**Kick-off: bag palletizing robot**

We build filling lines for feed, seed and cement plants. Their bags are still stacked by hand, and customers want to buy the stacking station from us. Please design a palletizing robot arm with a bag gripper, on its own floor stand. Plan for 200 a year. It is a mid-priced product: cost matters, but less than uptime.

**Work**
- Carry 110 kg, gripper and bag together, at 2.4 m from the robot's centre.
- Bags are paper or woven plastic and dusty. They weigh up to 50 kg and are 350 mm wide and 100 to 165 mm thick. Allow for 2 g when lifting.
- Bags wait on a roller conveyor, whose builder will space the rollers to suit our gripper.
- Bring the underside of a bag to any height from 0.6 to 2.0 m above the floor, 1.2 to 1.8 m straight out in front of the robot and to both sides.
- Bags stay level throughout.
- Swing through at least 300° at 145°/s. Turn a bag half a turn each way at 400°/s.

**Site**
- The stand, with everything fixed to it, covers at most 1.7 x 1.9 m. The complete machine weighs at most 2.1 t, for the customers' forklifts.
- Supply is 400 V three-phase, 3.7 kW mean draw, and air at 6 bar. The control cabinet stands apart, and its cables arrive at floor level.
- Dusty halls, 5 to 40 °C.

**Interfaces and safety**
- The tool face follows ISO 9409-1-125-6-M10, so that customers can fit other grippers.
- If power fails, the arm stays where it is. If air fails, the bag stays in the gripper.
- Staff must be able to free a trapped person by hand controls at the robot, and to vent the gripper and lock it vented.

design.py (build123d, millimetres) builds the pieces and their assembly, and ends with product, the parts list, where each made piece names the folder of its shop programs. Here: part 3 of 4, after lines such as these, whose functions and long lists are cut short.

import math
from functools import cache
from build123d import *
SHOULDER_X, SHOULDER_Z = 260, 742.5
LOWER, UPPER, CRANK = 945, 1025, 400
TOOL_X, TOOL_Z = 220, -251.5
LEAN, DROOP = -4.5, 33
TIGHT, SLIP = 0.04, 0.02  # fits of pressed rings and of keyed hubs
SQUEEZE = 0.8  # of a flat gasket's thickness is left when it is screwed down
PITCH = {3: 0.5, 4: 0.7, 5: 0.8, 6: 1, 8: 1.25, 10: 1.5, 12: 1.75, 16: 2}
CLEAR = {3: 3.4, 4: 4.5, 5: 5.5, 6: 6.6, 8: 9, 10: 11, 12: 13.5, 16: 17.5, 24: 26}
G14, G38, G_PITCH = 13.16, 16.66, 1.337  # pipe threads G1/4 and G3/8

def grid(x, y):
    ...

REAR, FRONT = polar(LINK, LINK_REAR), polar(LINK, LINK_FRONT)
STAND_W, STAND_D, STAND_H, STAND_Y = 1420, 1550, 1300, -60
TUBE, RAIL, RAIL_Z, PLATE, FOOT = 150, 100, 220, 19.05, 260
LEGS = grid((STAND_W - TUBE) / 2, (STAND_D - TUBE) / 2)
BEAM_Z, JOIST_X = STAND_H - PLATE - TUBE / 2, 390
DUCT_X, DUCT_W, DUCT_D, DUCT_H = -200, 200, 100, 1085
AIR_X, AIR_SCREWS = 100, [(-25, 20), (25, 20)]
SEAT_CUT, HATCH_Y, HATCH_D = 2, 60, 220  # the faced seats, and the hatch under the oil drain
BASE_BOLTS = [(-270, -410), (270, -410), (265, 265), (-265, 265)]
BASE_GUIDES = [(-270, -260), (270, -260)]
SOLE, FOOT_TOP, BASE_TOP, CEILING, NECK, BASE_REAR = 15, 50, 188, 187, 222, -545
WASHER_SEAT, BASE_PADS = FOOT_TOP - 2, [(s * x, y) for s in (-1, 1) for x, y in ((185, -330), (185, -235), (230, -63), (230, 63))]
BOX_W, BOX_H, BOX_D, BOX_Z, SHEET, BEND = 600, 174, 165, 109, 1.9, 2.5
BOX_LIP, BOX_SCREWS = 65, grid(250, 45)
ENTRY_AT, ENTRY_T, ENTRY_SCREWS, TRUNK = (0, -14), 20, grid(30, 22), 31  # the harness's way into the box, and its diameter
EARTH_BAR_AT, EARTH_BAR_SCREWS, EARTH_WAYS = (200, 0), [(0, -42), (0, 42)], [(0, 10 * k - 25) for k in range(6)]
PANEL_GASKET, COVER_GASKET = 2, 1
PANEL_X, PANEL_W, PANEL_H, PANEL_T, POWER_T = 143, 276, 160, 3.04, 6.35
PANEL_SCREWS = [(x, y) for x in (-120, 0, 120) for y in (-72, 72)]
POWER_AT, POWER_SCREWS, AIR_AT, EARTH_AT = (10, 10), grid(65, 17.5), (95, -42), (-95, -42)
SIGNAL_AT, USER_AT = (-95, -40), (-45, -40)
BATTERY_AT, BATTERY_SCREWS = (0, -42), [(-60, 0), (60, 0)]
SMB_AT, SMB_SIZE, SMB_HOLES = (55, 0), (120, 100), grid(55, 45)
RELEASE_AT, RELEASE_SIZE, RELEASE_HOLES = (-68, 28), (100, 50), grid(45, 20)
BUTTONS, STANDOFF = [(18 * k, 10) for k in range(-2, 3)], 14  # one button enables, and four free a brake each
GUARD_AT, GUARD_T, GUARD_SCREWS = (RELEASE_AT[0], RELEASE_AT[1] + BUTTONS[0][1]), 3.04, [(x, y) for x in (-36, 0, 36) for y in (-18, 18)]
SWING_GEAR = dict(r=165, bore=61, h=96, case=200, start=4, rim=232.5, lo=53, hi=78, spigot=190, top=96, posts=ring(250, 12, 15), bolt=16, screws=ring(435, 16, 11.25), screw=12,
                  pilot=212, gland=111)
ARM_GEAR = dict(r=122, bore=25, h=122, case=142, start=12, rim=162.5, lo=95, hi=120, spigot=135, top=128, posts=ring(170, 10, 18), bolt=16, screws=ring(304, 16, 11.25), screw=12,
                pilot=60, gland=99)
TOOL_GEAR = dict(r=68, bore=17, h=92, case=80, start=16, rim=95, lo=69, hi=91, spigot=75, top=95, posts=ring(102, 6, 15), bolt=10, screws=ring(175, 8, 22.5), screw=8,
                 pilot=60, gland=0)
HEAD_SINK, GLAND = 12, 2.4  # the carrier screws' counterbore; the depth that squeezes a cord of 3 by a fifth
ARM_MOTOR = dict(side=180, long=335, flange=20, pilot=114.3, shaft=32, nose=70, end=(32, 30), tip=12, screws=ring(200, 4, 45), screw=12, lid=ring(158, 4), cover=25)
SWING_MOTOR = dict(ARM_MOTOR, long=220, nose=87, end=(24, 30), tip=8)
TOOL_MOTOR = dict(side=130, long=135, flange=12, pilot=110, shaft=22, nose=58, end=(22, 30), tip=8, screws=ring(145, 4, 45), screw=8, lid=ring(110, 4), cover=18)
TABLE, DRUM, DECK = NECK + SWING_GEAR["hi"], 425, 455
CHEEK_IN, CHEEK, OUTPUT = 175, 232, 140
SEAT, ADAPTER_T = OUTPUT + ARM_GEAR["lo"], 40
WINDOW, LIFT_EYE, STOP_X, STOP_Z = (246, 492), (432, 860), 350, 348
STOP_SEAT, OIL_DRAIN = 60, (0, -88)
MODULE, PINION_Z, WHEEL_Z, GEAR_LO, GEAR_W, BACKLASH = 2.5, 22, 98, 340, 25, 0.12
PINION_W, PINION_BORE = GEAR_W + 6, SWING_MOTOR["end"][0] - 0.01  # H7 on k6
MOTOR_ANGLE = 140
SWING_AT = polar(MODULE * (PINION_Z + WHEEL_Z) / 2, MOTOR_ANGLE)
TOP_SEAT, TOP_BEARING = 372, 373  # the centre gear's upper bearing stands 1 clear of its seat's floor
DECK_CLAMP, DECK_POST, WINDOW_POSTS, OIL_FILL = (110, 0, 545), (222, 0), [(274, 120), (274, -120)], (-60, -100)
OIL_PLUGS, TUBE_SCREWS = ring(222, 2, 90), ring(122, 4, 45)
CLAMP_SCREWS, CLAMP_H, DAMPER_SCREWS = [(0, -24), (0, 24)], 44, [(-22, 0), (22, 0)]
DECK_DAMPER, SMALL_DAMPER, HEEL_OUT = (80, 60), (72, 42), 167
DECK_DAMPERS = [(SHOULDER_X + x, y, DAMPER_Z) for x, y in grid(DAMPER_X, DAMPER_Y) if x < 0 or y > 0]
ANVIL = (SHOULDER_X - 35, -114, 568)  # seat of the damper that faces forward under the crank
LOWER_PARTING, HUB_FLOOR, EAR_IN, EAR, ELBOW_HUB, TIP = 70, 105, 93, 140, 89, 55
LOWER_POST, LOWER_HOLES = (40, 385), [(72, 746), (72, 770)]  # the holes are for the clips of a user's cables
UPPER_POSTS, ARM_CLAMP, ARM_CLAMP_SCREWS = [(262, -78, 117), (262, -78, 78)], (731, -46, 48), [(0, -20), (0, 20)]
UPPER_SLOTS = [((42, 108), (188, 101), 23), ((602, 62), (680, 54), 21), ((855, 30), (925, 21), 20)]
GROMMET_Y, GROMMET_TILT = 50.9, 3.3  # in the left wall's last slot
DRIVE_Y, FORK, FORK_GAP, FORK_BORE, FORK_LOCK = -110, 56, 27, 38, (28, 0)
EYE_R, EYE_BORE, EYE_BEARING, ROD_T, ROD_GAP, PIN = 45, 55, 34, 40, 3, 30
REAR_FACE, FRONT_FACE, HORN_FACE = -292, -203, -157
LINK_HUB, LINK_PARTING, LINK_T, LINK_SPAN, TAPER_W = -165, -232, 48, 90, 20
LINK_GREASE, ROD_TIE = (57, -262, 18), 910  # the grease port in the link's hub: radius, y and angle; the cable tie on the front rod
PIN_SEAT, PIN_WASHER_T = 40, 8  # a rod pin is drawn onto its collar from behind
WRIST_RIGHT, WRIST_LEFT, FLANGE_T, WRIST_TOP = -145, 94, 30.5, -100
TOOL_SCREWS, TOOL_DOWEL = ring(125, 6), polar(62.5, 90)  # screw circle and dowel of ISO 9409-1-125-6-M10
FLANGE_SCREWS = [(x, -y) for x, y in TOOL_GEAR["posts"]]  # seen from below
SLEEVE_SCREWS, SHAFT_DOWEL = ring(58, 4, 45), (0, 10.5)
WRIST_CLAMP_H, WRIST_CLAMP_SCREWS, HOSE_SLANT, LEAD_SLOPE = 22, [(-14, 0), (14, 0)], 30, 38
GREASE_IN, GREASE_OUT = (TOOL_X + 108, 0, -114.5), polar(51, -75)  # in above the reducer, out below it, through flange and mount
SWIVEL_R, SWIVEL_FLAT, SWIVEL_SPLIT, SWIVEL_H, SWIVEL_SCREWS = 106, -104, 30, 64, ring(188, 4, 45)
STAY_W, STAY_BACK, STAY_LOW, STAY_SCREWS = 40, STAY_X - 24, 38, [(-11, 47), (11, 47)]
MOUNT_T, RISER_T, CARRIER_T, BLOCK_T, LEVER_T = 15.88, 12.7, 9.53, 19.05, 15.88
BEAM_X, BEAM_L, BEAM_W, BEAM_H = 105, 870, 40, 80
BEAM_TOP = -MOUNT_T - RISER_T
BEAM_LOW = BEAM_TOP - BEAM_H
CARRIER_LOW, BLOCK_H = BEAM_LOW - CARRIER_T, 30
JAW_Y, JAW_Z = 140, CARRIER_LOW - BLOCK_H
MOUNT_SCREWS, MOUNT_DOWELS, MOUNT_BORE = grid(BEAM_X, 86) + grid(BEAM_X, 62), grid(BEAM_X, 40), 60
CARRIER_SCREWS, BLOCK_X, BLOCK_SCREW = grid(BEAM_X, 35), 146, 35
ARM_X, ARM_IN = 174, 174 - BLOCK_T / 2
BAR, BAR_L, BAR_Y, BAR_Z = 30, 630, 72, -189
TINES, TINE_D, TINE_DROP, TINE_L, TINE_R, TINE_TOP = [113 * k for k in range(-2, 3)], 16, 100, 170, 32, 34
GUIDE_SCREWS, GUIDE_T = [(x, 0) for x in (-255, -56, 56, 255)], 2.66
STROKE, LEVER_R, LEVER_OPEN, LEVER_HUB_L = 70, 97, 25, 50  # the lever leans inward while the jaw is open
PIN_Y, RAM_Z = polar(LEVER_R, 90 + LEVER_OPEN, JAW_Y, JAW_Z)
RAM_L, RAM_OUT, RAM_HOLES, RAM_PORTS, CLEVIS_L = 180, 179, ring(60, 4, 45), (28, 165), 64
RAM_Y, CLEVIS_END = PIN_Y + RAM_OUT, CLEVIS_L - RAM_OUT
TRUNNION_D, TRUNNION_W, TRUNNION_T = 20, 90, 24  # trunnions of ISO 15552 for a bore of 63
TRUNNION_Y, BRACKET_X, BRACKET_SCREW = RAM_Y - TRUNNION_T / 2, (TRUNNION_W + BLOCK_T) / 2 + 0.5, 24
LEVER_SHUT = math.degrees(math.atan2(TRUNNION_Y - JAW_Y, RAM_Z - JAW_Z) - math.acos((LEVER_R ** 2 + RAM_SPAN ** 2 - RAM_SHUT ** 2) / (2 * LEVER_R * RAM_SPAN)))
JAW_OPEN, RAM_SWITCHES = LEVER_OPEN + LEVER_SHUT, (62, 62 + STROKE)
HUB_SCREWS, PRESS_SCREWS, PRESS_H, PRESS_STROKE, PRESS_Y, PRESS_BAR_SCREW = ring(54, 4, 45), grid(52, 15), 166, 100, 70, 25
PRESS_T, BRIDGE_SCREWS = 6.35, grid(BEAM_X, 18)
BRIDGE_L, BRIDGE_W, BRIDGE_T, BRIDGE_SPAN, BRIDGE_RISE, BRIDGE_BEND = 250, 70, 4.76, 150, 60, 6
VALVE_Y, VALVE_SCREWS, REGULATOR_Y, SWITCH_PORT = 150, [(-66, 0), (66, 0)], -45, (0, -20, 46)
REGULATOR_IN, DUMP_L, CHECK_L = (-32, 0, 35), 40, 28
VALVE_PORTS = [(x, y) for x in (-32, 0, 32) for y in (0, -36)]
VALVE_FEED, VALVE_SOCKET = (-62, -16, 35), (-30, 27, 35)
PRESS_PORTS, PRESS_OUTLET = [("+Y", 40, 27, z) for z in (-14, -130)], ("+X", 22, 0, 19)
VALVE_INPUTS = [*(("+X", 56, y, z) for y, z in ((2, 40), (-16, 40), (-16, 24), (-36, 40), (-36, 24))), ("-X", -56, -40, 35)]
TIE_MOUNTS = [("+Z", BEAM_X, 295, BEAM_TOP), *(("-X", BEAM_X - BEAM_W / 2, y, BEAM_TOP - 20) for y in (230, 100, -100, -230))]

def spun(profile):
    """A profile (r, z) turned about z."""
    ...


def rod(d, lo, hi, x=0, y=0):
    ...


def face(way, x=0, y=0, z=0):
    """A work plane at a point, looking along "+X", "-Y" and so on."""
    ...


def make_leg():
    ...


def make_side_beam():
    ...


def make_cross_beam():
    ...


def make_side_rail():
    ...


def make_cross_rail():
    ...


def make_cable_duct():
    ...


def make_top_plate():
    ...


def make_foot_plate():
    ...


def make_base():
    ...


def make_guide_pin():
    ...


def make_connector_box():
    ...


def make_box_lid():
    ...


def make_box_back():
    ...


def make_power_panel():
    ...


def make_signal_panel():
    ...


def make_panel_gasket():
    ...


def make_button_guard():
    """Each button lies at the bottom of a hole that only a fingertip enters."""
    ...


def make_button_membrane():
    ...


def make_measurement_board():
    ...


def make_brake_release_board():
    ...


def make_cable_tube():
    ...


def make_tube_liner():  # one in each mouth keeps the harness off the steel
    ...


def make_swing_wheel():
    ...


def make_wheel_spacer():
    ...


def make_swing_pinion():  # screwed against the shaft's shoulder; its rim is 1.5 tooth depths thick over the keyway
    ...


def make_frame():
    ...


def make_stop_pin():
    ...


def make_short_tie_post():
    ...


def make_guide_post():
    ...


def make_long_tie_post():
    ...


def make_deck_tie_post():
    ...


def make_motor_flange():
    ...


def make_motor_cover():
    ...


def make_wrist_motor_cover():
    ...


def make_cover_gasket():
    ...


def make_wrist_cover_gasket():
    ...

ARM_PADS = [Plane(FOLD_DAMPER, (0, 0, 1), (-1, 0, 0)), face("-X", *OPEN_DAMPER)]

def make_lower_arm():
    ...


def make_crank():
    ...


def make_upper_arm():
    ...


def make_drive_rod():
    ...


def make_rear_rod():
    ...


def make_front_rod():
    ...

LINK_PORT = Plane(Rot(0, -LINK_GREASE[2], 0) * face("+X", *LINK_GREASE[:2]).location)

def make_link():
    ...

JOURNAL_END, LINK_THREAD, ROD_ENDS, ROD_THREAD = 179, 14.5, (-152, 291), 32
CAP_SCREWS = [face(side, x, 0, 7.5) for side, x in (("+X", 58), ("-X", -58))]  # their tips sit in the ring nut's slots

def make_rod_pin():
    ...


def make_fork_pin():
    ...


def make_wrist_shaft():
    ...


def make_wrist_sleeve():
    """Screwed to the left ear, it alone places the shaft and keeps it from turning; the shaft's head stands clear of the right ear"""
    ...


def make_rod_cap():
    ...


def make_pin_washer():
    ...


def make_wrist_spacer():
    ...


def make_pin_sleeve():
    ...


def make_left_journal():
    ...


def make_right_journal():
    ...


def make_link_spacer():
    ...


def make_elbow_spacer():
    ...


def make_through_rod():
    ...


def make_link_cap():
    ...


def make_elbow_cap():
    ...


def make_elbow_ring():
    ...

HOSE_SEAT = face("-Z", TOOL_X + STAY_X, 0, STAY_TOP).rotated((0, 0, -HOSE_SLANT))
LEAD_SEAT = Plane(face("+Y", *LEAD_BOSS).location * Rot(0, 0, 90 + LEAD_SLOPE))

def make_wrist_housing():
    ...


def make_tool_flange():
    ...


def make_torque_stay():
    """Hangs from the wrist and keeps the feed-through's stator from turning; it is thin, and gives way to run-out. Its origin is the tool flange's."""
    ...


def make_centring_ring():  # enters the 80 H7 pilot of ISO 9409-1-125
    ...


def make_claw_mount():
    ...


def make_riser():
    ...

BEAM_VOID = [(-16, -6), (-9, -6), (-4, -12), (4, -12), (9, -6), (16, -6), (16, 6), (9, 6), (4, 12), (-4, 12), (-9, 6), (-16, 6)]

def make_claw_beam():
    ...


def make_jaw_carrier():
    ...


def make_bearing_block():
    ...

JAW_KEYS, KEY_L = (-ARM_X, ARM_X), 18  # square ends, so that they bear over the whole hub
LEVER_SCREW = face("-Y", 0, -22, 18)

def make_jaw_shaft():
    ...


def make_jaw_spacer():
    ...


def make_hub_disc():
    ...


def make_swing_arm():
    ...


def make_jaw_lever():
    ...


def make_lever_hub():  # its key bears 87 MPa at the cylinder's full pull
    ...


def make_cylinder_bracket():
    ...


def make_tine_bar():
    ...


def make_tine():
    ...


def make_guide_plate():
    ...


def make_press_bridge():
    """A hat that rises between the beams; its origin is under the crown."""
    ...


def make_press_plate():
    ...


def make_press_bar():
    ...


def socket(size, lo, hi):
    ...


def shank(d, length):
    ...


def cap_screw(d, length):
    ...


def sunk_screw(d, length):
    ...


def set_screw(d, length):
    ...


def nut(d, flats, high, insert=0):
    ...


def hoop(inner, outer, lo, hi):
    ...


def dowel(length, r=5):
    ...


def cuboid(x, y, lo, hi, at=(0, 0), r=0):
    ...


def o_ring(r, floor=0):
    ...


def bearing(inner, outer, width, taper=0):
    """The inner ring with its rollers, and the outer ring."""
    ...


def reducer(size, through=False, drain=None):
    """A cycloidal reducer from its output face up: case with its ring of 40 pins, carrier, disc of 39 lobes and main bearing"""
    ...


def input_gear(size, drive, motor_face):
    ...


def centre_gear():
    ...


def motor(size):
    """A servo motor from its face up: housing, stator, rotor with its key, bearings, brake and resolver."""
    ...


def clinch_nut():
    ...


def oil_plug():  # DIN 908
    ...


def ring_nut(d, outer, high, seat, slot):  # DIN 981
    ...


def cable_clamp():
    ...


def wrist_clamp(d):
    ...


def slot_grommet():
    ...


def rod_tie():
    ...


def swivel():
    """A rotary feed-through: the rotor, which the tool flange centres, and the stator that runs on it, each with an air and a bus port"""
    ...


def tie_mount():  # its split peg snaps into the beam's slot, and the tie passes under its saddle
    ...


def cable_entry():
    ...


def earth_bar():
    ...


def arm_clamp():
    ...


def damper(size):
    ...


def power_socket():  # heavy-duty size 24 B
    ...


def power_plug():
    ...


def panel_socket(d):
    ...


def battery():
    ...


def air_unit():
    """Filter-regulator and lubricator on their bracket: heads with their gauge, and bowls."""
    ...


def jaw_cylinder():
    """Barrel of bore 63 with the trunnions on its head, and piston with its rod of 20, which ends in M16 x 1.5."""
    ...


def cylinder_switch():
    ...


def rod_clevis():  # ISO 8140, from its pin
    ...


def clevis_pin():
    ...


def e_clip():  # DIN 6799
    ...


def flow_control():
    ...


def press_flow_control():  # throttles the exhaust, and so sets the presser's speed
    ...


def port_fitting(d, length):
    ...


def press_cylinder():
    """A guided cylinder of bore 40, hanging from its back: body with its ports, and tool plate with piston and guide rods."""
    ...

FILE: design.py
def valve_block():
    body = cuboid(152, 30, 0, 10, r=4).fuse(cuboid(100, 66, 0, 48, (0, -18), 3), *(cuboid(28, 60, 48, 80, (x, -18), 3) for x in (-32, 0, 32)), *(rod(12, 80, 92, *p) for p in VALVE_PORTS),
                                            face("+Y", *VALVE_SOCKET) * rod(12, -12, 0), face("-X", *VALVE_FEED) * rod(14, -12, 0), *(face(*p) * rod(8, -6, 0) for p in VALVE_INPUTS))
    return body.cut(*(rod(CLEAR[8], 0, 10, *p) for p in VALVE_SCREWS))


def regulator():
    inlet = face("-X", *REGULATOR_IN)
    body = cuboid(30, 66, 0, 10, (0, -20), 4).fuse(cuboid(40, 40, 10, 60, r=4), face("+Y", 0, 20, 46) * rod(26, 0, 26), rod(42, 60, 78), inlet * rod(14, -64, -20), inlet * rod(20, -14, 0))
    return body.cut(rod(CLEAR[8], 0, 10, 0, -40), *(mouth * rod(G14, -10, 0) for mouth in (inlet, face("-Y", *SWITCH_PORT))))


def dump_valve():
    """From its outlet back: body, the knob with its eye for a padlock, and the silencer"""
    top = face("+Y", 0, 12, DUMP_L / 2)
    body = cuboid(24, 24, 0, DUMP_L, r=3).fuse(spun([*shank(G14, 8), (G14 / 2, 0), (0, 0)]), top * rod(22, 0, 6), top * cuboid(6, 30, 6, 20, r=2), top * rod(12, -42, -24))
    return body.cut(rod(G14, DUMP_L - 10, DUMP_L), face("+X", 0, 25, DUMP_L / 2 + 8) * rod(7, -4, 4))


def slot_nut():
    section = Face(Wire.make_polygon([(x, -10, -z) for x, z in ((-9.6, 4.3), (9.6, 4.3), (9.6, 6.9), (4.6, 11.9), (-4.6, 11.9), (-9.6, 6.9))]))
    return Solid.extrude(section, (0, 20, 0)).cut(rod(8, -13, 0))


def beam_cap():
    return cuboid(BEAM_W, BEAM_H, 0, 4, r=3).fuse(Solid.extrude(Face(Wire.make_polygon(BEAM_VOID)), (0, 0, -10)), cuboid(32 + TIGHT, 10, -8, 0))


# Where the links stand

def on(place, way, x=0, y=0, z=0):
    return place * face(way, x, y, z).location


def each(place, points, piece, z=0):
    return [place * Pos(x, y, z) * piece for x, y in points]


def at(place, x=0, y=0, z=0):
    return [round(v, 3) for v in (place * Pos(x, y, z)).position]


def way(place, x=0, y=0, z=1):
    return [round(v, 6) for v in ((place * Pos(x, y, z)).position - place.position).normalized()]


base = Pos(0, 0, STAND_H - SEAT_CUT)
shoulder = base * Pos(SHOULDER_X, 0, SHOULDER_Z)
lower, crank = shoulder * Rot(0, LEAN, 0), shoulder * Rot(0, DROOP, 0)
elbow = lower * Pos(0, 0, LOWER) * Rot(0, -LEAN, 0)
upper = elbow * Rot(0, DROOP, 0)
wrist = upper * Pos(UPPER, 0, 0) * Rot(0, -DROOP, 0)
tool = wrist * Pos(TOOL_X, 0, TOOL_Z)

if __name__ == "__main__":
    over = Rot(180, 0, 0)
    stand, box = Pos(0, STAND_Y, 0), base * Pos(0, BASE_REAR - BOX_D, BOX_Z)
    air = on(stand, "-Y", AIR_X, -STAND_D / 2, BEAM_Z)
    windows, back = [on(box, "-Y", s * PANEL_X) for s in (1, -1)], on(box, "-Y", y=BOX_D)
    power, signal = [w * Pos(0, 0, SQUEEZE * PANEL_GASKET) for w in windows]
    entry, earthing, keypad = back * Pos(*ENTRY_AT, PANEL_T), back * Pos(*EARTH_BAR_AT, PANEL_T), signal * Pos(*GUARD_AT, PANEL_T)
    boards = [(signal * Pos(*p, PANEL_T - STANDOFF) * Rot(0, 180, 0), holes) for p, holes in ((SMB_AT, SMB_HOLES), (RELEASE_AT, RELEASE_HOLES))]
    inlet, cell = power * Pos(*POWER_AT, POWER_T), power * Pos(*BATTERY_AT) * over
    clamp, wrist_clamps = on(base, "+Z", *DECK_CLAMP), [wrist * HOSE_SEAT.offset(SHEET).location, wrist * LEAD_SEAT.location]
    (x0, z0), (x1, z1), _ = UPPER_SLOTS[-1]
    grommet = upper * Pos((x0 + x1) / 2, GROMMET_Y, (z0 + z1) / 2) * Rot(0, 0, -GROMMET_TILT) * Rot(0, math.degrees(math.atan2(z0 - z1, x1 - x0)), 0)
    front_rod = elbow * Pos(FRONT[0], FRONT_FACE + ROD_GAP + ROD_T / 2, FRONT[1]) * Rot(0, DROOP, 0)
    dampers = [base * Pos(*p) for p in DECK_DAMPERS] + [on(base, "+X", *ANVIL)] + [lower * pad.location for pad in ARM_PADS]
    neck, mesh = base * Pos(0, 0, NECK), base * Rot(0, 0, MOTOR_ANGLE)
    cases = [on(shoulder, "+Y", y=OUTPUT), on(shoulder, "-Y", y=-OUTPUT)]
    outputs = [on(lower, "+Y", y=OUTPUT), on(crank, "-Y", y=-OUTPUT)]
    adapters, tool_gear = [c * Pos(0, 0, ARM_GEAR["hi"]) for c in cases], tool * Pos(0, 0, FLANGE_T)
    m1, m4 = base * Pos(*SWING_AT, DRUM) * Rot(0, 0, MOTOR_ANGLE - 90), wrist * Pos(TOOL_X, 0, WRIST_TOP) * Rot(0, 0, 180)
    m2, m3 = [a * Pos(0, 0, ADAPTER_T) for a in adapters]
    pinion = base * Pos(*SWING_AT, DRUM) * Rot(0, 0, MOTOR_ANGLE + 180 / PINION_Z)
    pinion_end = pinion * Pos(0, 0, SWING_MOTOR["end"][1] - SWING_MOTOR["nose"] - PINION_W)
    motors = list(zip((m1, m2, m3, m4), (SWING_MOTOR, ARM_MOTOR, ARM_MOTOR, TOOL_MOTOR)))
    tails = [m * Pos(0, 0, size["long"] + SQUEEZE * COVER_GASKET) for m, size in motors]
    forks = [on(link, "-Y", -CRANK, DRIVE_Y) for link in (crank, upper)]
    sleeves, wrist_sleeve = [f * over * Pos(0, 0, EYE_BEARING / 2) for f in forks], on(wrist, "+Y", y=TIP)
    pins = [on(shoulder, "-Y", REAR[0], REAR_FACE, REAR[1]), on(elbow, "-Y", REAR[0], REAR_FACE, REAR[1]),
            on(elbow, "+Y", FRONT[0], FRONT_FACE, FRONT[1]), on(wrist, "-Y", FRONT[0], HORN_FACE, FRONT[1])]
    eyes = [p * Pos(0, 0, ROD_GAP + ROD_T - EYE_BEARING) for p in pins] + [f * Pos(0, 0, -EYE_BEARING / 2) for f in forks]
    pin_washers = [p * over * Pos(0, 0, PIN_SEAT if k else -CHEEK_IN - REAR_FACE - PIN_WASHER_T) for k, p in enumerate(pins)]
    left, right = on(elbow, "+Y", y=ELBOW_HUB), on(elbow, "-Y", y=-ELBOW_HUB)
    link_hub = on(elbow, "-Y", y=LINK_HUB)
    ears = [on(elbow, "+Y", y=EAR), on(elbow, "-Y", y=-EAR)]
    tapers = [left * Pos(0, 0, -TAPER_W), right * Pos(0, 0, -TAPER_W), link_hub * Pos(0, 0, TAPER_W) * over, link_hub * Pos(0, 0, LINK_SPAN - TAPER_W)]
    tips = [on(wrist, "+Y", y=TIP - 17), on(wrist, "-Y", y=17 - TIP)]
    sides = [tool, tool * Rot(0, 0, 180)]
    pivots = [s * Pos(0, JAW_Y, JAW_Z) for s in sides]
    carriers, jaws = [p * Pos(0, 0, BLOCK_H) for p in pivots], [p * Rot(JAW_OPEN, 0, 0) for p in pivots]
    blocks = [on(p, w, s * (BLOCK_X - BLOCK_T / 2)) for p in pivots for w, s in (("+X", 1), ("-X", -1))]
    hubs = [on(j, w, s * (ARM_X + BLOCK_T / 2)) for j in jaws for w, s in (("+X", 1), ("-X", -1))]
    bars, rams = [j * Pos(0, BAR_Y, BAR_Z) for j in jaws], [on(s, "+Y", 0, RAM_Y, RAM_Z) for s in sides]
    knuckles = [on(s, "+X", -16, PIN_Y, RAM_Z) for s in sides]
    levers = [on(j * Rot(-LEVER_SHUT, 0, 0), "+X", -LEVER_T / 2) for j in jaws]
    trunnions = [on(side, w, s * (BRACKET_X - BLOCK_T / 2), TRUNNION_Y, RAM_Z) for side in sides for w, s in (("+X", 1), ("-X", -1))]
    switches = [ram * Pos(0, 0, z) * Rot(0, 0, turn) for ram, turns in zip(rams, ((180, 155), (0, 25))) for z, turn in zip(RAM_SWITCHES, turns)]
    ports = [tool * Pos(0, s * (RAM_Y + z), RAM_Z + 37) * Rot(0, 0, -s * turn) for s in (1, -1) for z, turn in zip(RAM_PORTS, (15, 50))]
    press = tool * Pos(0, 0, BEAM_LOW + BRIDGE_RISE)
    presser, press_switch = press * Pos(0, 0, -PRESS_H - PRESS_T), press * Pos(20, 24, -34)
    press_ports = [on(press, *p) * Rot(0, 0, turn) for p, turn in zip(PRESS_PORTS, (-90, 180))]
    valve, gauge = [on(tool, "+X", BEAM_X + BEAM_W / 2, y, BEAM_TOP - 20) for y in (VALVE_Y, REGULATOR_Y)]
    dump, sensor = on(gauge, "-X", *REGULATOR_IN), on(gauge, "-Y", *SWITCH_PORT)
    check = dump * Pos(0, 0, DUMP_L)
    under_carriers = [c * Pos(*p, CARRIER_T) * over for c in carriers for p in CARRIER_SCREWS]
    under_bridge = [tool * Pos(*p, BEAM_LOW) * over for p in BRIDGE_SCREWS]
    beside_beam = [*(valve * Pos(*p) for p in VALVE_SCREWS), gauge * Pos(0, -40)]
    slots = [tool * Pos(*p, BEAM_TOP) for p in MOUNT_SCREWS] + under_carriers + under_bridge + [p * Rot(0, 0, 90) for p in beside_beam]

    g1, g2, g4 = reducer(SWING_GEAR), reducer(ARM_GEAR, True), reducer(TOOL_GEAR, drain=GREASE_OUT)
    short, long, small = motor(SWING_MOTOR), motor(ARM_MOTOR), motor(TOOL_MOTOR)
    large = [(m1, short), (m2, long), (m3, long)]
    eye, taper, tip, top, ball = bearing(PIN, EYE_BORE, EYE_BEARING), bearing(50, 80, TAPER_W, 2), bearing(PIN, EYE_BORE, 17, 1.5), bearing(120, 150, 16), bearing(25, 47, 12)
    air_heads, air_bowls = air_unit()
    barrel, piston = jaw_cylinder()
    swivel_rotor, swivel_stator = swivel()
    press_body, press_slide = press_cylinder()
    once = cache(lambda make: make())

    assembly = Compound(children=[
        Pos(0, 0, STAND_H - PLATE) * make_top_plate(),  # Top plate-1
        *each(stand, LEGS, make_foot_plate()),  # Foot plate
        *each(stand, LEGS, make_leg(), STAND_H / 2),  # Leg
        *[stand * Pos(0, y, BEAM_Z) * Rot(0, 90, 0) * once(make_cross_beam) for x, y in LEGS[1:3]],  # Cross beam
        *[stand * Pos(x, 0, BEAM_Z) * Rot(90, 0, 0) * once(make_side_beam) for x in (LEGS[0][0], LEGS[1][0], -JOIST_X, JOIST_X)],  # Side beam
        *[stand * Pos(0, y, RAIL_Z) * Rot(0, 90, 0) * once(make_cross_rail) for x, y in LEGS[1:3]],  # Cross rail
        *[stand * Pos(x, 0, RAIL_Z) * Rot(90, 0, 0) * once(make_side_rail) for x, y in LEGS[:2]],  # Side rail
        stand * Pos(DUCT_X, -(STAND_D + DUCT_D) / 2, (DUCT_H + RAIL) / 2) * make_cable_duct(),  # Cable duct-1
        air * air_heads,  # Air unit-1
        *[air * bowl for bowl in air_bowls],  # Air bowl
        *each(air, AIR_SCREWS, cap_screw(5, 10), 3),  # Air unit screw

        base * make_base(),  # Base-1
        *each(base, BASE_GUIDES, make_guide_pin(), FOOT_TOP),  # Guide pin

        *each(base, BASE_BOLTS, hoop(25, 44, 0, 4), WASHER_SEAT),  # Base washer
        *each(base, BASE_BOLTS, spun([*shank(24, 100), (12, 0), (0, 0)]).fuse(socket(36, 0, 15)), WASHER_SEAT + 4),  # Base bolt
        *[on(base, "-Z", *p, SEAT_CUT - PLATE) * nut(24, 36, 21.5) for p in BASE_BOLTS],  # Base nut
        box * make_connector_box(),  # Connector box-1
        *[box * Pos(0, BOX_D / 2, z) * once(make_box_lid) for z in (BOX_H / 2, -BOX_H / 2 - SHEET)],  # Box lid
        *each(on(box, "-Y", y=BOX_D - SHEET), BOX_SCREWS, cap_screw(6, 12)),  # Box screw
        back * make_box_back(),  # Box back-1
        *[c for p, points, z in ((windows[0], PANEL_SCREWS, SHEET), (windows[1], PANEL_SCREWS, SHEET), (entry, ENTRY_SCREWS, PANEL_T)) for c in each(p * over, points, once(clinch_nut), z)],  # Clinch nut
        entry * cable_entry(),  # Cable entry-1
        *each(entry, ENTRY_SCREWS, cap_screw(4, 30), ENTRY_T),  # Entry screw
        earthing * earth_bar(),  # Earth bar-1
        *each(earthing, EARTH_BAR_SCREWS, cap_screw(6, 20), 6),  # Earth bar screw
        *[w * once(make_panel_gasket) for w in windows],  # Panel gasket
        power * make_power_panel(),  # Power panel-1
        signal * make_signal_panel(),  # Signal panel-1
        *each(power, PANEL_SCREWS, cap_screw(4, 14), POWER_T),  # Power panel screw
        *each(signal, PANEL_SCREWS, cap_screw(4, 10), PANEL_T),  # Panel screw
        keypad * make_button_membrane(),  # Button membrane-1
        keypad * Pos(0, 0, SQUEEZE * COVER_GASKET) * make_button_guard(),  # Button guard-1
        *each(keypad, GUARD_SCREWS, cap_screw(3, 8), SQUEEZE * COVER_GASKET + GUARD_T),  # Button guard screw
        inlet * power_socket(),  # Power socket-1
        *each(inlet, POWER_SCREWS, cap_screw(4, 10), 4),  # Socket screw
        inlet * Pos(0, 0, 28) * power_plug(),  # Power plug-1
        power * Pos(*AIR_AT, POWER_T) * panel_socket(16),  # Air union-1
        power * Pos(*AIR_AT) * over * nut(16, 22, 5),  # Union nut-1
        power * Pos(*EARTH_AT) * over * hoop(6.4, 12, 0, 1.6),  # Earth washer-1
        power * Pos(*EARTH_AT, -1.6) * over * cap_screw(6, 8),  # Earth screw-1
        cell * battery(),  # Battery-1
        *each(cell, BATTERY_SCREWS, cap_screw(4, 8), 3),  # Battery screw
        *each(signal, (SIGNAL_AT, USER_AT), panel_socket(20), PANEL_T),  # Signal socket
        *[signal * Pos(*p) * over * nut(20, 24, 4) for p in (SIGNAL_AT, USER_AT)],  # Socket nut
        *[c for p, holes in boards for c in each(p, holes, hoop(3, 4.2, 0, STANDOFF), -STANDOFF)],  # Standoff
        boards[0][0] * make_measurement_board(),  # Measurement board-1
        boards[1][0] * make_brake_release_board(),  # Brake release board-1
        *[c for p, holes in boards for c in each(p, holes, cap_screw(3, 8), 1.6)],  # Board screw
        clamp * cable_clamp(),  # Cable clamp-1
        *each(clamp, CLAMP_SCREWS, cap_screw(6, 55), CLAMP_H),  # Clamp screw

        neck * g1["case"],  # Swing reducer case-1
        neck * g1["carrier"],  # Swing reducer carrier-1
        *[neck * d for d in g1["discs"]],  # Swing cycloid disc
        *[neck * b for b in g1["bearings"]],  # Swing main bearing
        neck * g1["seal"],  # Swing O-ring-1
        neck * o_ring(SWING_GEAR["gland"]),  # Neck O-ring-1
        base * o_ring(51.5, CEILING),  # Tube O-ring-1
        mesh * centre_gear(),  # Centre gear-1
        *each(on(base, "-Z", z=CEILING), SWING_GEAR["posts"], cap_screw(16, 60)),  # Swing carrier screw
        *each(on(neck, "-Z", z=SWING_GEAR["lo"]), SWING_GEAR["screws"], hoop(13, 24, 0, 2.5)),  # Swing case washer
        *each(on(neck, "-Z", z=SWING_GEAR["lo"]), SWING_GEAR["screws"], cap_screw(12, 50), 2.5),  # Swing case screw
        base * Pos(0, 0, CEILING) * make_cable_tube(),  # Cable tube-1
        *[p * once(make_tube_liner) for p in (on(base, "+Z", z=CEILING + 248), on(base, "-Z", z=CEILING - 8))],  # Tube liner
        *each(on(base, "-Z", z=CEILING - 8), TUBE_SCREWS, cap_screw(6, 20)),  # Tube screw
        mesh * Pos(0, 0, GEAR_LO) * make_swing_wheel(),  # Swing wheel-1
        pinion_end * make_swing_pinion(),  # Swing pinion-1
        pinion_end * over * hoop(9, 28, 0, 3),  # Pinion washer-1
        on(pinion_end, "-Z", z=-3) * cap_screw(8, 25),  # Pinion screw-1
        base * Pos(0, 0, GEAR_LO + GEAR_W) * make_wheel_spacer(),  # Wheel spacer-1
        base * Pos(0, 0, TOP_BEARING) * top[0],  # Centre bearing inner-1
        base * Pos(0, 0, TOP_BEARING) * top[1],  # Centre bearing outer-1
        base * Pos(0, 0, DRUM - 12) * spun([(62.65, 0), (62.65, 12), (52, 12), (49.5, 4), (54, 4), (55, 9), (60, 9), (60, 0)]),  # Tube seal-1
        base * make_frame(),  # Frame-1
        base * Pos(STOP_X, 0, STOP_Z) * make_stop_pin(),  # Stop pin-1
        base * Pos(STOP_X, 0, DECK) * cap_screw(10, 65),  # Stop screw-1
        *[p * once(oil_plug) for p in (base * Pos(*OIL_FILL, DRUM), *(m * Pos(*p) for m in (m2, m3) for p in OIL_PLUGS), on(base, "-Z", z=CEILING) * Pos(*OIL_DRAIN))],  # Oil plug
        *[p * damper(DECK_DAMPER) for p in dampers[:3]],  # Deck damper
        *[p * damper(SMALL_DAMPER) for p in dampers[3:]],  # Damper
        *[c for p in dampers for c in each(p, DAMPER_SCREWS, cap_screw(8, 20), 8)],  # Damper screw
        on(lower, "-Y", LOWER_POST[0], 129, LOWER_POST[1]) * make_long_tie_post(),  # Long tie post-1
        base * Pos(*DECK_POST, DECK - 20) * make_deck_tie_post(),  # Deck tie post-1
        *[on(upper, "+Y", x, y + 4, z) * once(make_guide_post) for x, y, z in UPPER_POSTS],  # Guide post
        on(upper, "+Y", *ARM_CLAMP) * arm_clamp(),  # Arm clamp-1
        *each(on(upper, "-Y", *ARM_CLAMP), ARM_CLAMP_SCREWS, cap_screw(6, 20), 10),  # Arm clamp screw
        *each(base, WINDOW_POSTS, make_short_tie_post(), DECK - 20),  # Short tie post
        grommet * slot_grommet(),  # Slot grommet-1
        wrist_clamps[0] * wrist_clamp(13.5),  # Hose clamp-1
        wrist_clamps[1] * wrist_clamp(12),  # Lead clamp-1
        *[c for p in wrist_clamps for c in each(p, WRIST_CLAMP_SCREWS, cap_screw(6, 35), WRIST_CLAMP_H)],  # Wrist clamp screw

        *[p * g2["case"] for p in cases],  # Arm reducer case
        *[p * g2["carrier"] for p in outputs],  # Arm reducer carrier
        *[p * d for p in outputs for d in g2["discs"]],  # Arm cycloid disc
        *[p * b for p in cases for b in g2["bearings"]],  # Arm main bearing
        *[p * g2["seal"] for p in cases],  # Arm O-ring
        *[p * input_gear(ARM_GEAR, ARM_MOTOR, ARM_GEAR["hi"] + ADAPTER_T) for p in cases],  # Arm input gear
        *[on(p, "-Z", z=20) * cap_screw(12, 90) for p in cases],  # Arm gear screw
        *[p * o_ring(ARM_GEAR["gland"]) for p in outputs],  # Hub O-ring
        *[c for p in outputs for c in each(p, ARM_GEAR["posts"], cap_screw(16, 130), ARM_GEAR["h"] - HEAD_SINK)],  # Arm carrier screw
        *[p * once(make_motor_flange) for p in adapters],  # Motor flange
        *[c for p in adapters for c in each(p, ARM_GEAR["screws"], cap_screw(12, 60), 12)],  # Arm case screw

        m1 * short["housing"],  # Swing motor-1
        m1 * short["stator"],  # Swing stator-1
        pinion * short["rotor"],  # Swing rotor-1
        *[m * long["housing"] for m in (m2, m3)],  # Arm motor
        *[m * long["stator"] for m in (m2, m3)],  # Arm stator
        *[m * long["rotor"] for m in (m2, m3)],  # Arm rotor
        *[m * b for m, parts in large for b in parts["bearings"]],  # Motor bearing
        *[m * parts["brake"] for m, parts in large],  # Brake
        *[m * parts["resolver"] for m, parts in large],  # Resolver
        *[m * parts["seal"] for m, parts in large],  # Motor O-ring
        *[c for m, size in motors[:3] for c in each(m, size["screws"], cap_screw(12, 35), size["flange"])],  # Motor screw
        *[m * Pos(0, 0, size["long"]) * once(make_cover_gasket) for m, size in motors[:3]],  # Cover gasket
        *[p * once(make_motor_cover) for p in tails[:3]],  # Motor cover
        *[c for p, (m, size) in zip(tails, motors) for c in each(p, size["lid"], cap_screw(5, 20), 12)],  # Cover screw

        lower * make_lower_arm(),  # Lower arm-1
        crank * make_crank(),  # Crank-1
        upper * make_upper_arm(),  # Upper arm-1
        crank * Pos(-CRANK, DRIVE_Y, 0) * Rot(0, LEAN - DROOP - 90, 0) * make_drive_rod(),  # Drive rod-1
        elbow * make_link(),  # Link-1
        shoulder * Pos(REAR[0], REAR_FACE - ROD_GAP - ROD_T / 2, REAR[1]) * Rot(0, LEAN - 90, 0) * make_rear_rod(),  # Rear rod-1
        front_rod * make_front_rod(),  # Front rod-1
        on(front_rod, "+X", ROD_TIE) * rod_tie(),  # Rod tie-1
        *[p * once(make_rod_pin) for p in pins],  # Rod pin
        *[p * once(make_pin_washer) for p in pin_washers],  # Pin washer
        pin_washers[0] * Pos(0, 0, PIN_WASHER_T) * sunk_screw(10, 100),  # Long pin screw-1
        *[p * Pos(0, 0, PIN_WASHER_T) * sunk_screw(10, 30) for p in pin_washers[1:]],  # Pin screw
        *[p * Pos(0, 0, ROD_GAP + ROD_T) * once(make_rod_cap) for p in pins],  # Rod cap
        *[p * Pos(0, 0, ROD_GAP + ROD_T + 8) * sunk_screw(8, 25) for p in pins],  # Rod cap screw
        *[p * eye[0] for p in eyes],  # Eye bearing inner
        *[p * eye[1] for p in eyes],  # Eye bearing outer
        *[p * once(make_fork_pin) for p in forks],  # Fork pin
        *[p * Pos(*FORK_LOCK, FORK) * cap_screw(6, 12) for p in forks],  # Fork lock screw
        *[p * once(make_pin_sleeve) for p in sleeves],  # Pin sleeve
        *[p * Pos(0, 0, 48) * sunk_screw(10, 30) for p in sleeves],  # Sleeve screw
        left * make_left_journal(),  # Left journal-1
        right * make_right_journal(),  # Right journal-1
        *[p * taper[0] for p in tapers],  # Elbow bearing inner
        *[p * taper[1] for p in tapers],  # Elbow bearing outer
        *[p * Pos(0, 0, EAR - ELBOW_HUB) * ring_nut(80, 105, 15, 95, 8) for p in (left, right)],  # Ring nut
        link_hub * Pos(0, 0, TAPER_W) * make_link_spacer(),  # Link spacer-1
        link_hub * Pos(0, 0, LINK_SPAN) * ring_nut(50, 70, 11, 61, 6),  # Link nut-1
        on(elbow, "-Y") * make_elbow_spacer(),  # Elbow spacer-1
        on(elbow, "-Y") * make_through_rod(),  # Through rod-1
        *[p * nut(16, 24, 14.8, 4.8) for p in (left * Pos(0, 0, 40), right * Pos(0, 0, JOURNAL_END))],  # Through rod nut
        on(elbow, "-Y", y=REAR_FACE) * make_link_cap(),  # Link cap-1
        ears[0] * make_elbow_cap(),  # Elbow cap-1
        ears[1] * make_elbow_ring(),  # Elbow ring-1
        *[ear * p.offset(-1).location * set_screw(4, 8) for ear in ears for p in CAP_SCREWS],  # Elbow cap screw

        wrist * make_wrist_housing(),  # Wrist housing-1
        *[p * Pos(0, 0, -0.5) * set_screw(10, 8) for p in (on(wrist, "+X", *GREASE_IN), on(tool_gear, "-Z", *GREASE_OUT), elbow * LINK_PORT.location)],  # Grease plug
        on(wrist, "-Y") * make_wrist_shaft(),  # Wrist shaft-1
        wrist_sleeve * make_wrist_sleeve(),  # Wrist sleeve-1
        wrist_sleeve * Pos(*SHAFT_DOWEL, 29) * dowel(16, 2),  # Wrist shaft dowel-1
        wrist_sleeve * Pos(0, 0, 48) * cap_screw(10, 30),  # Wrist shaft screw-1
        *each(wrist_sleeve, SLEEVE_SCREWS, cap_screw(6, 20), 48),  # Wrist sleeve screw
        on(wrist, "-Y") * make_wrist_spacer(),  # Wrist spacer-1
        *[p * tip[0] for p in tips],  # Wrist bearing inner
        *[p * tip[1] for p in tips],  # Wrist bearing outer
        tool_gear * g4["case"],  # Wrist reducer case-1
        tool_gear * g4["carrier"],  # Wrist reducer carrier-1
        *[tool_gear * d for d in g4["discs"]],  # Wrist cycloid disc
        *[tool_gear * b for b in g4["bearings"]],  # Wrist main bearing
        tool_gear * g4["seal"],  # Wrist O-ring-1
        tool_gear * input_gear(TOOL_GEAR, TOOL_MOTOR, WRIST_TOP - TOOL_Z - FLANGE_T),  # Wrist input gear-1
        on(tool_gear, "-Z", z=16) * cap_screw(8, 60),  # Wrist gear screw-1
        *each(on(tool_gear, "-Z", z=TOOL_GEAR["lo"]), TOOL_GEAR["screws"], cap_screw(8, 35)),  # Wrist case screw
        m4 * small["housing"],  # Wrist motor-1
        m4 * small["stator"],  # Wrist stator-1
        m4 * Rot(0, 0, 180) * small["rotor"],  # Wrist rotor-1
        *[m4 * b for b in small["bearings"]],  # Wrist motor bearing
        m4 * small["brake"],  # Wrist brake-1
        m4 * small["resolver"],  # Wrist resolver-1
        m4 * small["seal"],  # Wrist motor O-ring-1
        *each(m4, TOOL_MOTOR["screws"], cap_screw(8, 25), TOOL_MOTOR["flange"]),  # Wrist motor screw
        m4 * Pos(0, 0, TOOL_MOTOR["long"]) * make_wrist_cover_gasket(),  # Wrist cover gasket-1
        tails[3] * make_wrist_motor_cover(),  # Wrist motor cover-1
        tool * make_tool_flange(),  # Tool flange-1
        *each(on(tool, "-Z", z=11), FLANGE_SCREWS, cap_screw(10, 40)),  # Flange screw

        tool * Pos(*TOOL_DOWEL, -12) * dowel(24),  # Flange dowel-1
        tool * Pos(0, 0, -MOUNT_T) * make_claw_mount(),  # Claw mount-1
        tool * make_centring_ring(),  # Centring ring-1
        tool * swivel_rotor,  # Swivel rotor-1
        tool * swivel_stator,  # Swivel stator-1
        *each(on(tool, "-Z", z=-MOUNT_T), SWIVEL_SCREWS, cap_screw(6, 25)),  # Swivel screw
        tool * make_torque_stay(),  # Torque stay-1
        *each(on(tool, "-X", SWIVEL_FLAT), STAY_SCREWS, cap_screw(6, 12), SHEET),  # Stay screw
        *each(tool, MOUNT_DOWELS, dowel(32, 4), -32),  # Mount dowel
        *each(on(tool, "-Z", z=-MOUNT_T), TOOL_SCREWS, cap_screw(10, 30)),  # Mount screw
        *each(tool, [(-BEAM_X, 0), (BEAM_X, 0)], make_riser(), BEAM_TOP),  # Riser
        *each(tool, MOUNT_SCREWS, cap_screw(8, 40)),  # Riser screw
        *[on(tool, "-Y", x, 0, BEAM_TOP - BEAM_H / 2) * once(make_claw_beam) for x in (-BEAM_X, BEAM_X)],  # Claw beam
        *[on(tool, "+Y" if y > 0 else "-Y", x, y, BEAM_TOP - BEAM_H / 2) * once(beam_cap) for x, y in grid(BEAM_X, BEAM_L / 2)],  # Beam cap
        *[p * once(slot_nut) for p in slots],  # Slot nut
        *[p * Pos(0, 0, z) * cap_screw(8, 20) for places, z in ((under_carriers, CARRIER_T), (beside_beam, 10)) for p in places],  # Slot screw
        *[p * once(make_jaw_carrier) for p in carriers],  # Jaw carrier
        *[p * once(make_bearing_block) for p in blocks],  # Bearing block
        *[c for p in carriers for c in each(p, grid(BLOCK_X, BLOCK_SCREW), cap_screw(8, 25), CARRIER_T)],  # Block screw
        *[p * Pos(0, 0, BLOCK_T - 12) * ball[0] for p in blocks],  # Jaw bearing inner
        *[p * Pos(0, 0, BLOCK_T - 12) * ball[1] for p in blocks],  # Jaw bearing outer
        *[p * Pos(0, 0, BLOCK_T) * once(make_jaw_spacer) for p in blocks],  # Jaw spacer
        *[on(j, "+X") * once(make_jaw_shaft) for j in jaws],  # Jaw shaft
        *[j * Pos(x, 0, 8.5) * cuboid(KEY_L, 8, 0, 7) for j in jaws for x in JAW_KEYS],  # Jaw key
        *[j * Pos(0, 0, 8.5) * cuboid(LEVER_HUB_L, 8, 0, 7) for j in jaws],  # Lever key
        *[on(j, "+X") * once(make_lever_hub) for j in jaws],  # Lever hub
        *[p * once(make_jaw_lever) for p in levers],  # Jaw lever
        *[p * Pos(0, LEVER_R, (LEVER_T - 15) / 2) * hoop(16, 18 + TIGHT, 0, 15) for p in levers],  # Lever bush
        *[on(j, "-Z", z=-24.49) * Pos(LEVER_SCREW.origin.Z, 0) * set_screw(6, 12) for j in jaws],  # Lever screw
        *[on(j, "+X", x - BLOCK_T / 2) * once(make_swing_arm) for j in jaws for x in (ARM_X, -ARM_X)],  # Swing arm
        *[p * once(make_hub_disc) for p in hubs],  # Hub disc
        *[c for p in hubs for c in each(p, HUB_SCREWS, cap_screw(6, 25), 10)],  # Hub screw
        *[p * Pos(0, 0, 10) * cap_screw(8, 25) for p in hubs],  # Shaft screw
        *[p * once(make_tine_bar) for p in bars],  # Tine bar
        *[on(p, "-Z", x, 0, -BAR / 2) * cap_screw(10, 50) for p in bars for x in (ARM_X, -ARM_X)],  # Bar screw
        *[p * Pos(x, 0, 0) * once(make_tine) for p in bars for x in TINES],  # Tine
        *[on(p, w, x, 0, s * BAR / 2) * nut(16, 24, 14.8) for p in bars for w, s in (("-Z", -1), ("+Z", 1)) for x in TINES],  # Tine nut
        on(bars[0], "-Y", y=-BAR / 2) * make_guide_plate(),  # Guide plate-1
        *each(on(bars[0], "-Y", y=-BAR / 2), GUIDE_SCREWS, cap_screw(6, 16), GUIDE_T),  # Guide screw
        *[p * once(make_cylinder_bracket) for p in trunnions],  # Cylinder bracket
        *[p * hoop(TRUNNION_D, TRUNNION_D + 3 + TIGHT, 0, 15) for p in trunnions],  # Trunnion bush
        *[c for s in sides for c in each(on(s, "-Z", 0, TRUNNION_Y, CARRIER_LOW), grid(BRACKET_X, BRACKET_SCREW), cap_screw(8, 25))],  # Bracket screw
        *[p * barrel for p in rams],  # Jaw cylinder
        *[p * piston for p in rams],  # Jaw piston
        *[p * Pos(0, 0, CLEVIS_END) * nut(16, 24, 8) for p in rams],  # Clevis nut
        *[p * Pos(0, 0, CLEVIS_END - CLEVIS_L) * once(rod_clevis) for p in rams],  # Rod clevis
        *[p * once(clevis_pin) for p in knuckles],  # Clevis pin
        *[p * Pos(0, 0, 32.3) * once(e_clip) for p in knuckles],  # Clevis clip
        *[p * once(cylinder_switch) for p in switches],  # Cylinder switch
        *[p * once(flow_control) for p in ports],  # Flow control
        press * make_press_bridge(),  # Press bridge-1
        press * press_body,  # Press cylinder-1
        press * press_slide,  # Press piston-1
        press_switch * cuboid(5, 6, 0, 26),  # Press switch-1
        *[p * once(press_flow_control) for p in press_ports],  # Press flow control
        *[p * Pos(0, 0, BRIDGE_T) * cap_screw(8, 16) for p in [press * Pos(*q) for q in PRESS_SCREWS] + under_bridge],  # Bridge screw
        presser * make_press_plate(),  # Press plate-1
        *each(presser, [(0, -PRESS_Y), (0, PRESS_Y)], make_press_bar(), -10),  # Press bar
        *each(presser * over, PRESS_SCREWS, cap_screw(8, 16)),  # Press plate screw
        *each(presser, grid(PRESS_BAR_SCREW, PRESS_Y), cap_screw(6, 14), PRESS_T),  # Press screw
        valve * valve_block(),  # Valve block-1
        *[on(tool, *p) * once(tie_mount) for p in TIE_MOUNTS],  # Tie mount
        gauge * regulator(),  # Grip regulator-1
        dump * dump_valve(),  # Dump valve-1
        check * port_fitting(15, CHECK_L),  # Check valve-1
        sensor * port_fitting(17, 26),  # Pressure switch-1
    ])

    def copies(piece, first, last=None):
        return [f"{piece}-{k}" for k in range(first, (last or first) + 1)]

    def lot(piece, count, k=1):
        """The k-th set of count copies."""
        return copies(piece, count * (k - 1) + 1, count * k)

    def made(material, finish, *names):
        return {name: {"folder": name.lower().replace(" ", "_"), "material": material, "finish": finish} for name in names}

    def standard(name, *pieces, **more):
        return {piece: {"bought": name, **more} for piece in pieces}

    def bought(name, grams, finish="steel", material="steel", threads=()):
        return {"bought": name, "grams": grams, "finish": finish, "material": material, **({"threads": list(threads)} if threads else {})}

    def thread(d, points, start, end, pitch=0, male=False):
        return [{"male": male, "d": d, "pitch": pitch or PITCH[d], "from": [*p, start], "to": [*p, end]} for p in points]

    def port(d, mouth, pitch=G_PITCH):
        return [{"male": False, "d": d, "pitch": pitch, "from": at(mouth.location), "to": at(mouth.location, z=-10)}]

    def put(names, direction=None, travel=60):
        step = {"put": [names] if isinstance(names, str) else names}
        if direction is None:
            return step
        return {**step, "from": way(direction) if isinstance(direction, Location) else direction, "travel": travel}

    def rings(name, k):
        return [f"{name} bearing inner-{k}", f"{name} bearing outer-{k}"]

    def hinge(name, parent, child, place, axis=(0, 1, 0), **more):
        return {"name": name, "type": "hinge", "on": parent, "moves": child, "at": at(place), "axis": list(axis), **more}

    WHITE, STAND, RED = "#e6e7e1 paint", "#c3c9bd paint", "#b3201c paint"
    UP, DOWN, LEFT, RIGHT, AHEAD, BACK, MIDDLE = [0, 0, 1], [0, 0, -1], [0, 1, 0], [0, -1, 0], [1, 0, 0], [-1, 0, 0], [(0, 0)]
    GEAR_1, GEAR_2, GEAR_4 = [f"{kind}, with output seal, in a case to the robot maker's drawing" for kind in (
        "hollow cycloidal reducer, size 320, 35.61:1, 3136 Nm", "cycloidal reducer, size 500, 200:1, 4900 Nm, tilting moment 11000 Nm", "cycloidal reducer, size 40, 57:1, 412 Nm")]
    SERVO = "AC servo motor, frame 180, 400 V, 4.5 kW (short, shaft end 24 k6) or 5.5 kW (long, 32), with shaft seal, 24 V brake of 32 Nm, resolver and thermistor"
    SERVO_4 = "AC servo motor, frame 130, 400 V 1.5 kW, with shaft seal, 24 V brake of 9 Nm, resolver and thermistor"
    INLET = "modular heavy-duty connector set 24 B with locking levers: 12 poles of 690 V 40 A for 0.75 to 6 mm2, 6 poles of 16 A, and earth"
    SWIVEL = "through-bore rotary feed-through, bore 160, IP65: one air passage for 8 mm hose, 10 bar, and a gold slip ring of 5 ways, 2 A, for CAN, on M12 sockets"
    RAM = f"round air cylinder 63 x {STROKE} with head trunnions {TRUNNION_D} x {TRUNNION_W}, ports G3/8, cushioned, with magnet piston"
    PRESSER, AIR = f"guided air cylinder 40 x {PRESS_STROKE} with a magnetic switch", "air filter-regulator and lubricator G1/2"
    BEARINGS = {"Centre": ("ball bearing 61824", 320), "Eye": ("sealed double-row roller bearing NNF 5006 C4", 175), "Elbow": ("tapered roller bearing 32010 with sealing rings", 190),
                "Wrist": ("tapered roller bearing 32006 with sealing rings", 85), "Jaw": ("sealed ball bearing 6005-2RS", 40)}

    pieces = {
        **made("mild steel S235", STAND, "Top plate", "Foot plate", "Leg", "Cross beam", "Side beam", "Cross rail", "Side rail"),
        **made("mild steel S235", "#9aa3a8 paint", "Cable duct"),
        **made("ductile iron", WHITE, "Base", "Frame", "Motor flange", "Lower arm", "Crank", "Upper arm", "Drive rod", "Wrist housing"),
        **made("aluminium A356", WHITE, "Link", "Rear rod", "Front rod", "Motor cover", "Wrist motor cover"),
        **made("aluminium 6061-T6", WHITE, "Rod cap", "Link cap", "Elbow cap", "Elbow ring"),
        **made("steel DC01", "zinc steel", "Connector box", "Box lid", "Box back", "Signal panel", "Button guard"),
        **made("rubber EPDM", "black rubber", "Panel gasket", "Button membrane", "Cover gasket", "Wrist cover gasket"),
        **made("acetal (POM)", "black plastic", "Tube liner"),
        **made("mild steel S235", "zinc steel", "Power panel"),
        **made("FR4", "green plastic", "Measurement board", "Brake release board"),
        **made("case-hardening steel 16MnCr5", "steel", "Swing wheel", "Swing pinion"),
        **made("alloy steel 42CrMo4", "steel", "Rod pin", "Left journal", "Right journal", "Through rod"),
        **made("alloy steel 42CrMo4", WHITE, "Fork pin", "Pin sleeve", "Wrist shaft", "Wrist sleeve"),
        **made("steel DC01", WHITE, "Torque stay"), **made("steel C45", WHITE, "Pin washer"),

        **made("steel C45", "blackened steel", "Guide pin", "Tool flange", "Cable tube", "Wheel spacer", "Link spacer", "Elbow spacer", "Jaw spacer",
               "Deck tie post", "Short tie post", "Guide post", "Long tie post", "Wrist spacer", "Centring ring"),
        **made("alloy steel 42CrMo4", "blackened steel", "Stop pin"),
        **made("steel C45", RED, "Jaw shaft"),
        **made("structural steel S355", RED, "Jaw lever", "Lever hub"), **made("mild steel S235", RED, "Press bridge"),
        **made("aluminium 6061-T6", RED, "Riser", "Jaw carrier", "Bearing block", "Swing arm", "Cylinder bracket", "Press plate"),
        **made("aluminium 6061-T6", "aluminium", "Claw mount", "Hub disc", "Tine bar", "Press bar"),
        **made("aluminium 6063-T6", "aluminium", "Claw beam"),
        **made("stainless steel 304", "stainless steel", "Tine"),
        **made("aluminium 5052-H32", "#e0a01e paint", "Guide plate"),
        **standard("ISO4762 M3x8", "Board screw", "Button guard screw"), **standard("ISO4762 M4x8", "Battery screw"), **standard("ISO4762 M4x10", "Panel screw", "Socket screw"),
        **standard("ISO4762 M4x14", "Power panel screw"), **standard("ISO4762 M5x10", "Air unit screw"), **standard("ISO4026 M4x8", "Elbow cap screw"),
        **standard("ISO4762 M8x60", "Wrist gear screw"), **standard("ISO4762 M10x65", "Stop screw"), **standard("ISO4762 M12x90", "Arm gear screw"),
        **standard("ISO4762 M5x20", "Cover screw", finish=WHITE), **standard("ISO4762 M6x8", "Earth screw"), **standard("ISO4762 M6x12", "Box screw", "Fork lock screw", "Stay screw"),
        **standard("ISO4762 M6x14", "Press screw"), **standard("ISO4762 M6x16", "Guide screw"), **standard("ISO4762 M6x20", "Tube screw", "Earth bar screw", "Arm clamp screw", "Wrist sleeve screw"),
        **standard("ISO4762 M6x25", "Hub screw", "Swivel screw"), **standard("ISO4762 M6x55", "Clamp screw"), **standard("ISO4762 M8x20", "Damper screw", "Slot screw", finish="zinc steel"),
        **standard("ISO4762 M8x25", "Wrist motor screw", "Block screw", "Shaft screw", "Bracket screw"), **standard("ISO4762 M8x16", "Bridge screw", "Press plate screw"),
        **standard("ISO4762 M4x30", "Entry screw"), **standard("ISO4762 M6x35", "Wrist clamp screw"), **standard("ISO2338 4x16", "Wrist shaft dowel"),
        **standard("ISO2338 8x32", "Mount dowel"), **standard("ISO7089 M12", "Swing case washer", finish=WHITE),
        **standard("ISO4762 M8x35", "Wrist case screw", finish=WHITE), **standard("ISO4762 M8x40", "Riser screw"), **standard("ISO4762 M10x30", "Mount screw", "Wrist shaft screw"),
        **standard("ISO4762 M10x40", "Flange screw"), **standard("ISO4762 M10x50", "Bar screw"), **standard("ISO4762 M12x35", "Motor screw", finish="zinc steel"),
        **standard("ISO4762 M12x50", "Swing case screw", finish=WHITE), **standard("ISO4762 M12x60", "Arm case screw", finish=WHITE),
        **standard("ISO4762 M16x60", "Swing carrier screw"), **standard("ISO4762 M16x130", "Arm carrier screw"),
        **standard("ISO10642 M8x25", "Rod cap screw", finish=WHITE), **standard("ISO10642 M10x30", "Sleeve screw", "Pin screw", finish=WHITE), **standard("ISO10642 M10x100", "Long pin screw"),
        **standard("ISO4026 M6x12", "Lever screw"),
        **standard("ISO4017 M24x100", "Base bolt", finish="blackened steel"), **standard("ISO4032 M24", "Base nut"), **standard("ISO7089 M24", "Base washer"),
        "Pinion washer": bought("extra large washer ISO 7094, 9 x 28 x 3", 13), **standard("ISO4762 M8x25", "Pinion screw"),
        **standard("ISO7089 M6", "Earth washer"), **standard("ISO4032 M16", "Tine nut"), **standard("ISO7040 M16", "Through rod nut"),
        **standard("CLINCH M4", "Clinch nut"), **standard("STANDOFF M3x14", "Standoff"), **standard("ISO2338 10x24", "Flange dowel"), **standard("DIN6799 12", "Clevis clip"),
        **standard("ISO4035 M16x1.5", "Clevis nut"), **standard("ORING 219x3", "Neck O-ring"), **standard("ORING 100x3", "Tube O-ring"), **standard("ORING 195x3", "Hub O-ring"),
        **standard("ORING 385x3", "Swing O-ring"), **standard("ORING 275x3", "Arm O-ring"), **standard("ORING 155x3", "Wrist O-ring"),
        **standard("ORING 119.3x3", "Motor O-ring"), **standard("ORING 115x3", "Wrist motor O-ring"),
        **{f"{name} bearing {part}": bought(*kind) for name, kind in BEARINGS.items() for part in ("inner", "outer")},
        "Swing reducer case": bought(GEAR_1, 31000, WHITE), "Swing reducer carrier": bought(GEAR_1, 27000, threads=thread(16, SWING_GEAR["posts"], 0, 30)),
        "Swing cycloid disc": bought(GEAR_1, 7500), "Swing main bearing": bought(GEAR_1, 1750), "Centre gear": bought(GEAR_1, 3000),
        "Arm reducer case": bought(GEAR_2, 18500, WHITE), "Arm reducer carrier": bought(GEAR_2, 23000), "Arm cycloid disc": bought(GEAR_2, 5500),
        "Arm main bearing": bought(GEAR_2, 1250), "Arm input gear": bought(GEAR_2, 1100),
        "Wrist reducer case": bought(GEAR_4, 3500, WHITE),
        "Wrist reducer carrier": bought(GEAR_4, 3500, WHITE, threads=thread(10, TOOL_GEAR["posts"], 0, 30) + thread(10, [GREASE_OUT], 0, 12, 1)),
        "Wrist cycloid disc": bought(GEAR_4, 900), "Wrist main bearing": bought(GEAR_4, 250), "Wrist input gear": bought(GEAR_4, 350),
        "Swing motor": bought(SERVO, 8500, WHITE, "aluminium", thread(5, SWING_MOTOR["lid"], SWING_MOTOR["long"], SWING_MOTOR["long"] - 12)),
        "Arm motor": bought(SERVO, 11000, WHITE, "aluminium", thread(5, ARM_MOTOR["lid"], ARM_MOTOR["long"], ARM_MOTOR["long"] - 12)),
        "Wrist motor": bought(SERVO_4, 3000, WHITE, "aluminium", thread(5, TOOL_MOTOR["lid"], TOOL_MOTOR["long"], TOOL_MOTOR["long"] - 12)),
        "Swing stator": bought(SERVO, 6000, "copper"), "Arm stator": bought(SERVO, 12500, "copper"), "Wrist stator": bought(SERVO_4, 1500, "copper"),
        **{f"{name} rotor": bought(unit, grams, threads=thread(size["tip"], MIDDLE, -size["nose"], 28 - size["nose"]))
           for name, unit, grams, size in (("Swing", SERVO, 4200, SWING_MOTOR), ("Arm", SERVO, 8000, ARM_MOTOR), ("Wrist", SERVO_4, 1100, TOOL_MOTOR))},
        "Motor bearing": bought(SERVO, 290), "Brake": bought(SERVO, 2800, "blackened steel"), "Resolver": bought(SERVO, 250, "brass"),
        "Wrist motor bearing": bought(SERVO_4, 90), "Wrist brake": bought(SERVO_4, 650, "blackened steel"), "Wrist resolver": bought(SERVO_4, 150, "brass"),
        "Tube seal": bought("shaft seal 100 x 125 x 12", 70, "black rubber", "rubber NBR"),
        "Oil plug": bought("screw plug DIN 908 M16 x 1.5 with its seal", 22, threads=thread(16, MIDDLE, 0, -12, 1.5, True)),
        "Grease plug": bought("taper plug DIN 906 M10 x 1", 3, threads=thread(10, MIDDLE, 0, -8, 1, True)),
        "Ring nut": bought("lock nut KM16, M80 x 2", 400, threads=thread(80, MIDDLE, 0, 15, 2)),
        "Link nut": bought("lock nut KM10, M50 x 1.5", 140, threads=thread(50, MIDDLE, 0, 11, 1.5)),
        "Deck damper": bought("polyurethane buffer, 95 Shore A, on a steel plate, 80 x 60 x 38", 380, "#3d4240 plastic"),
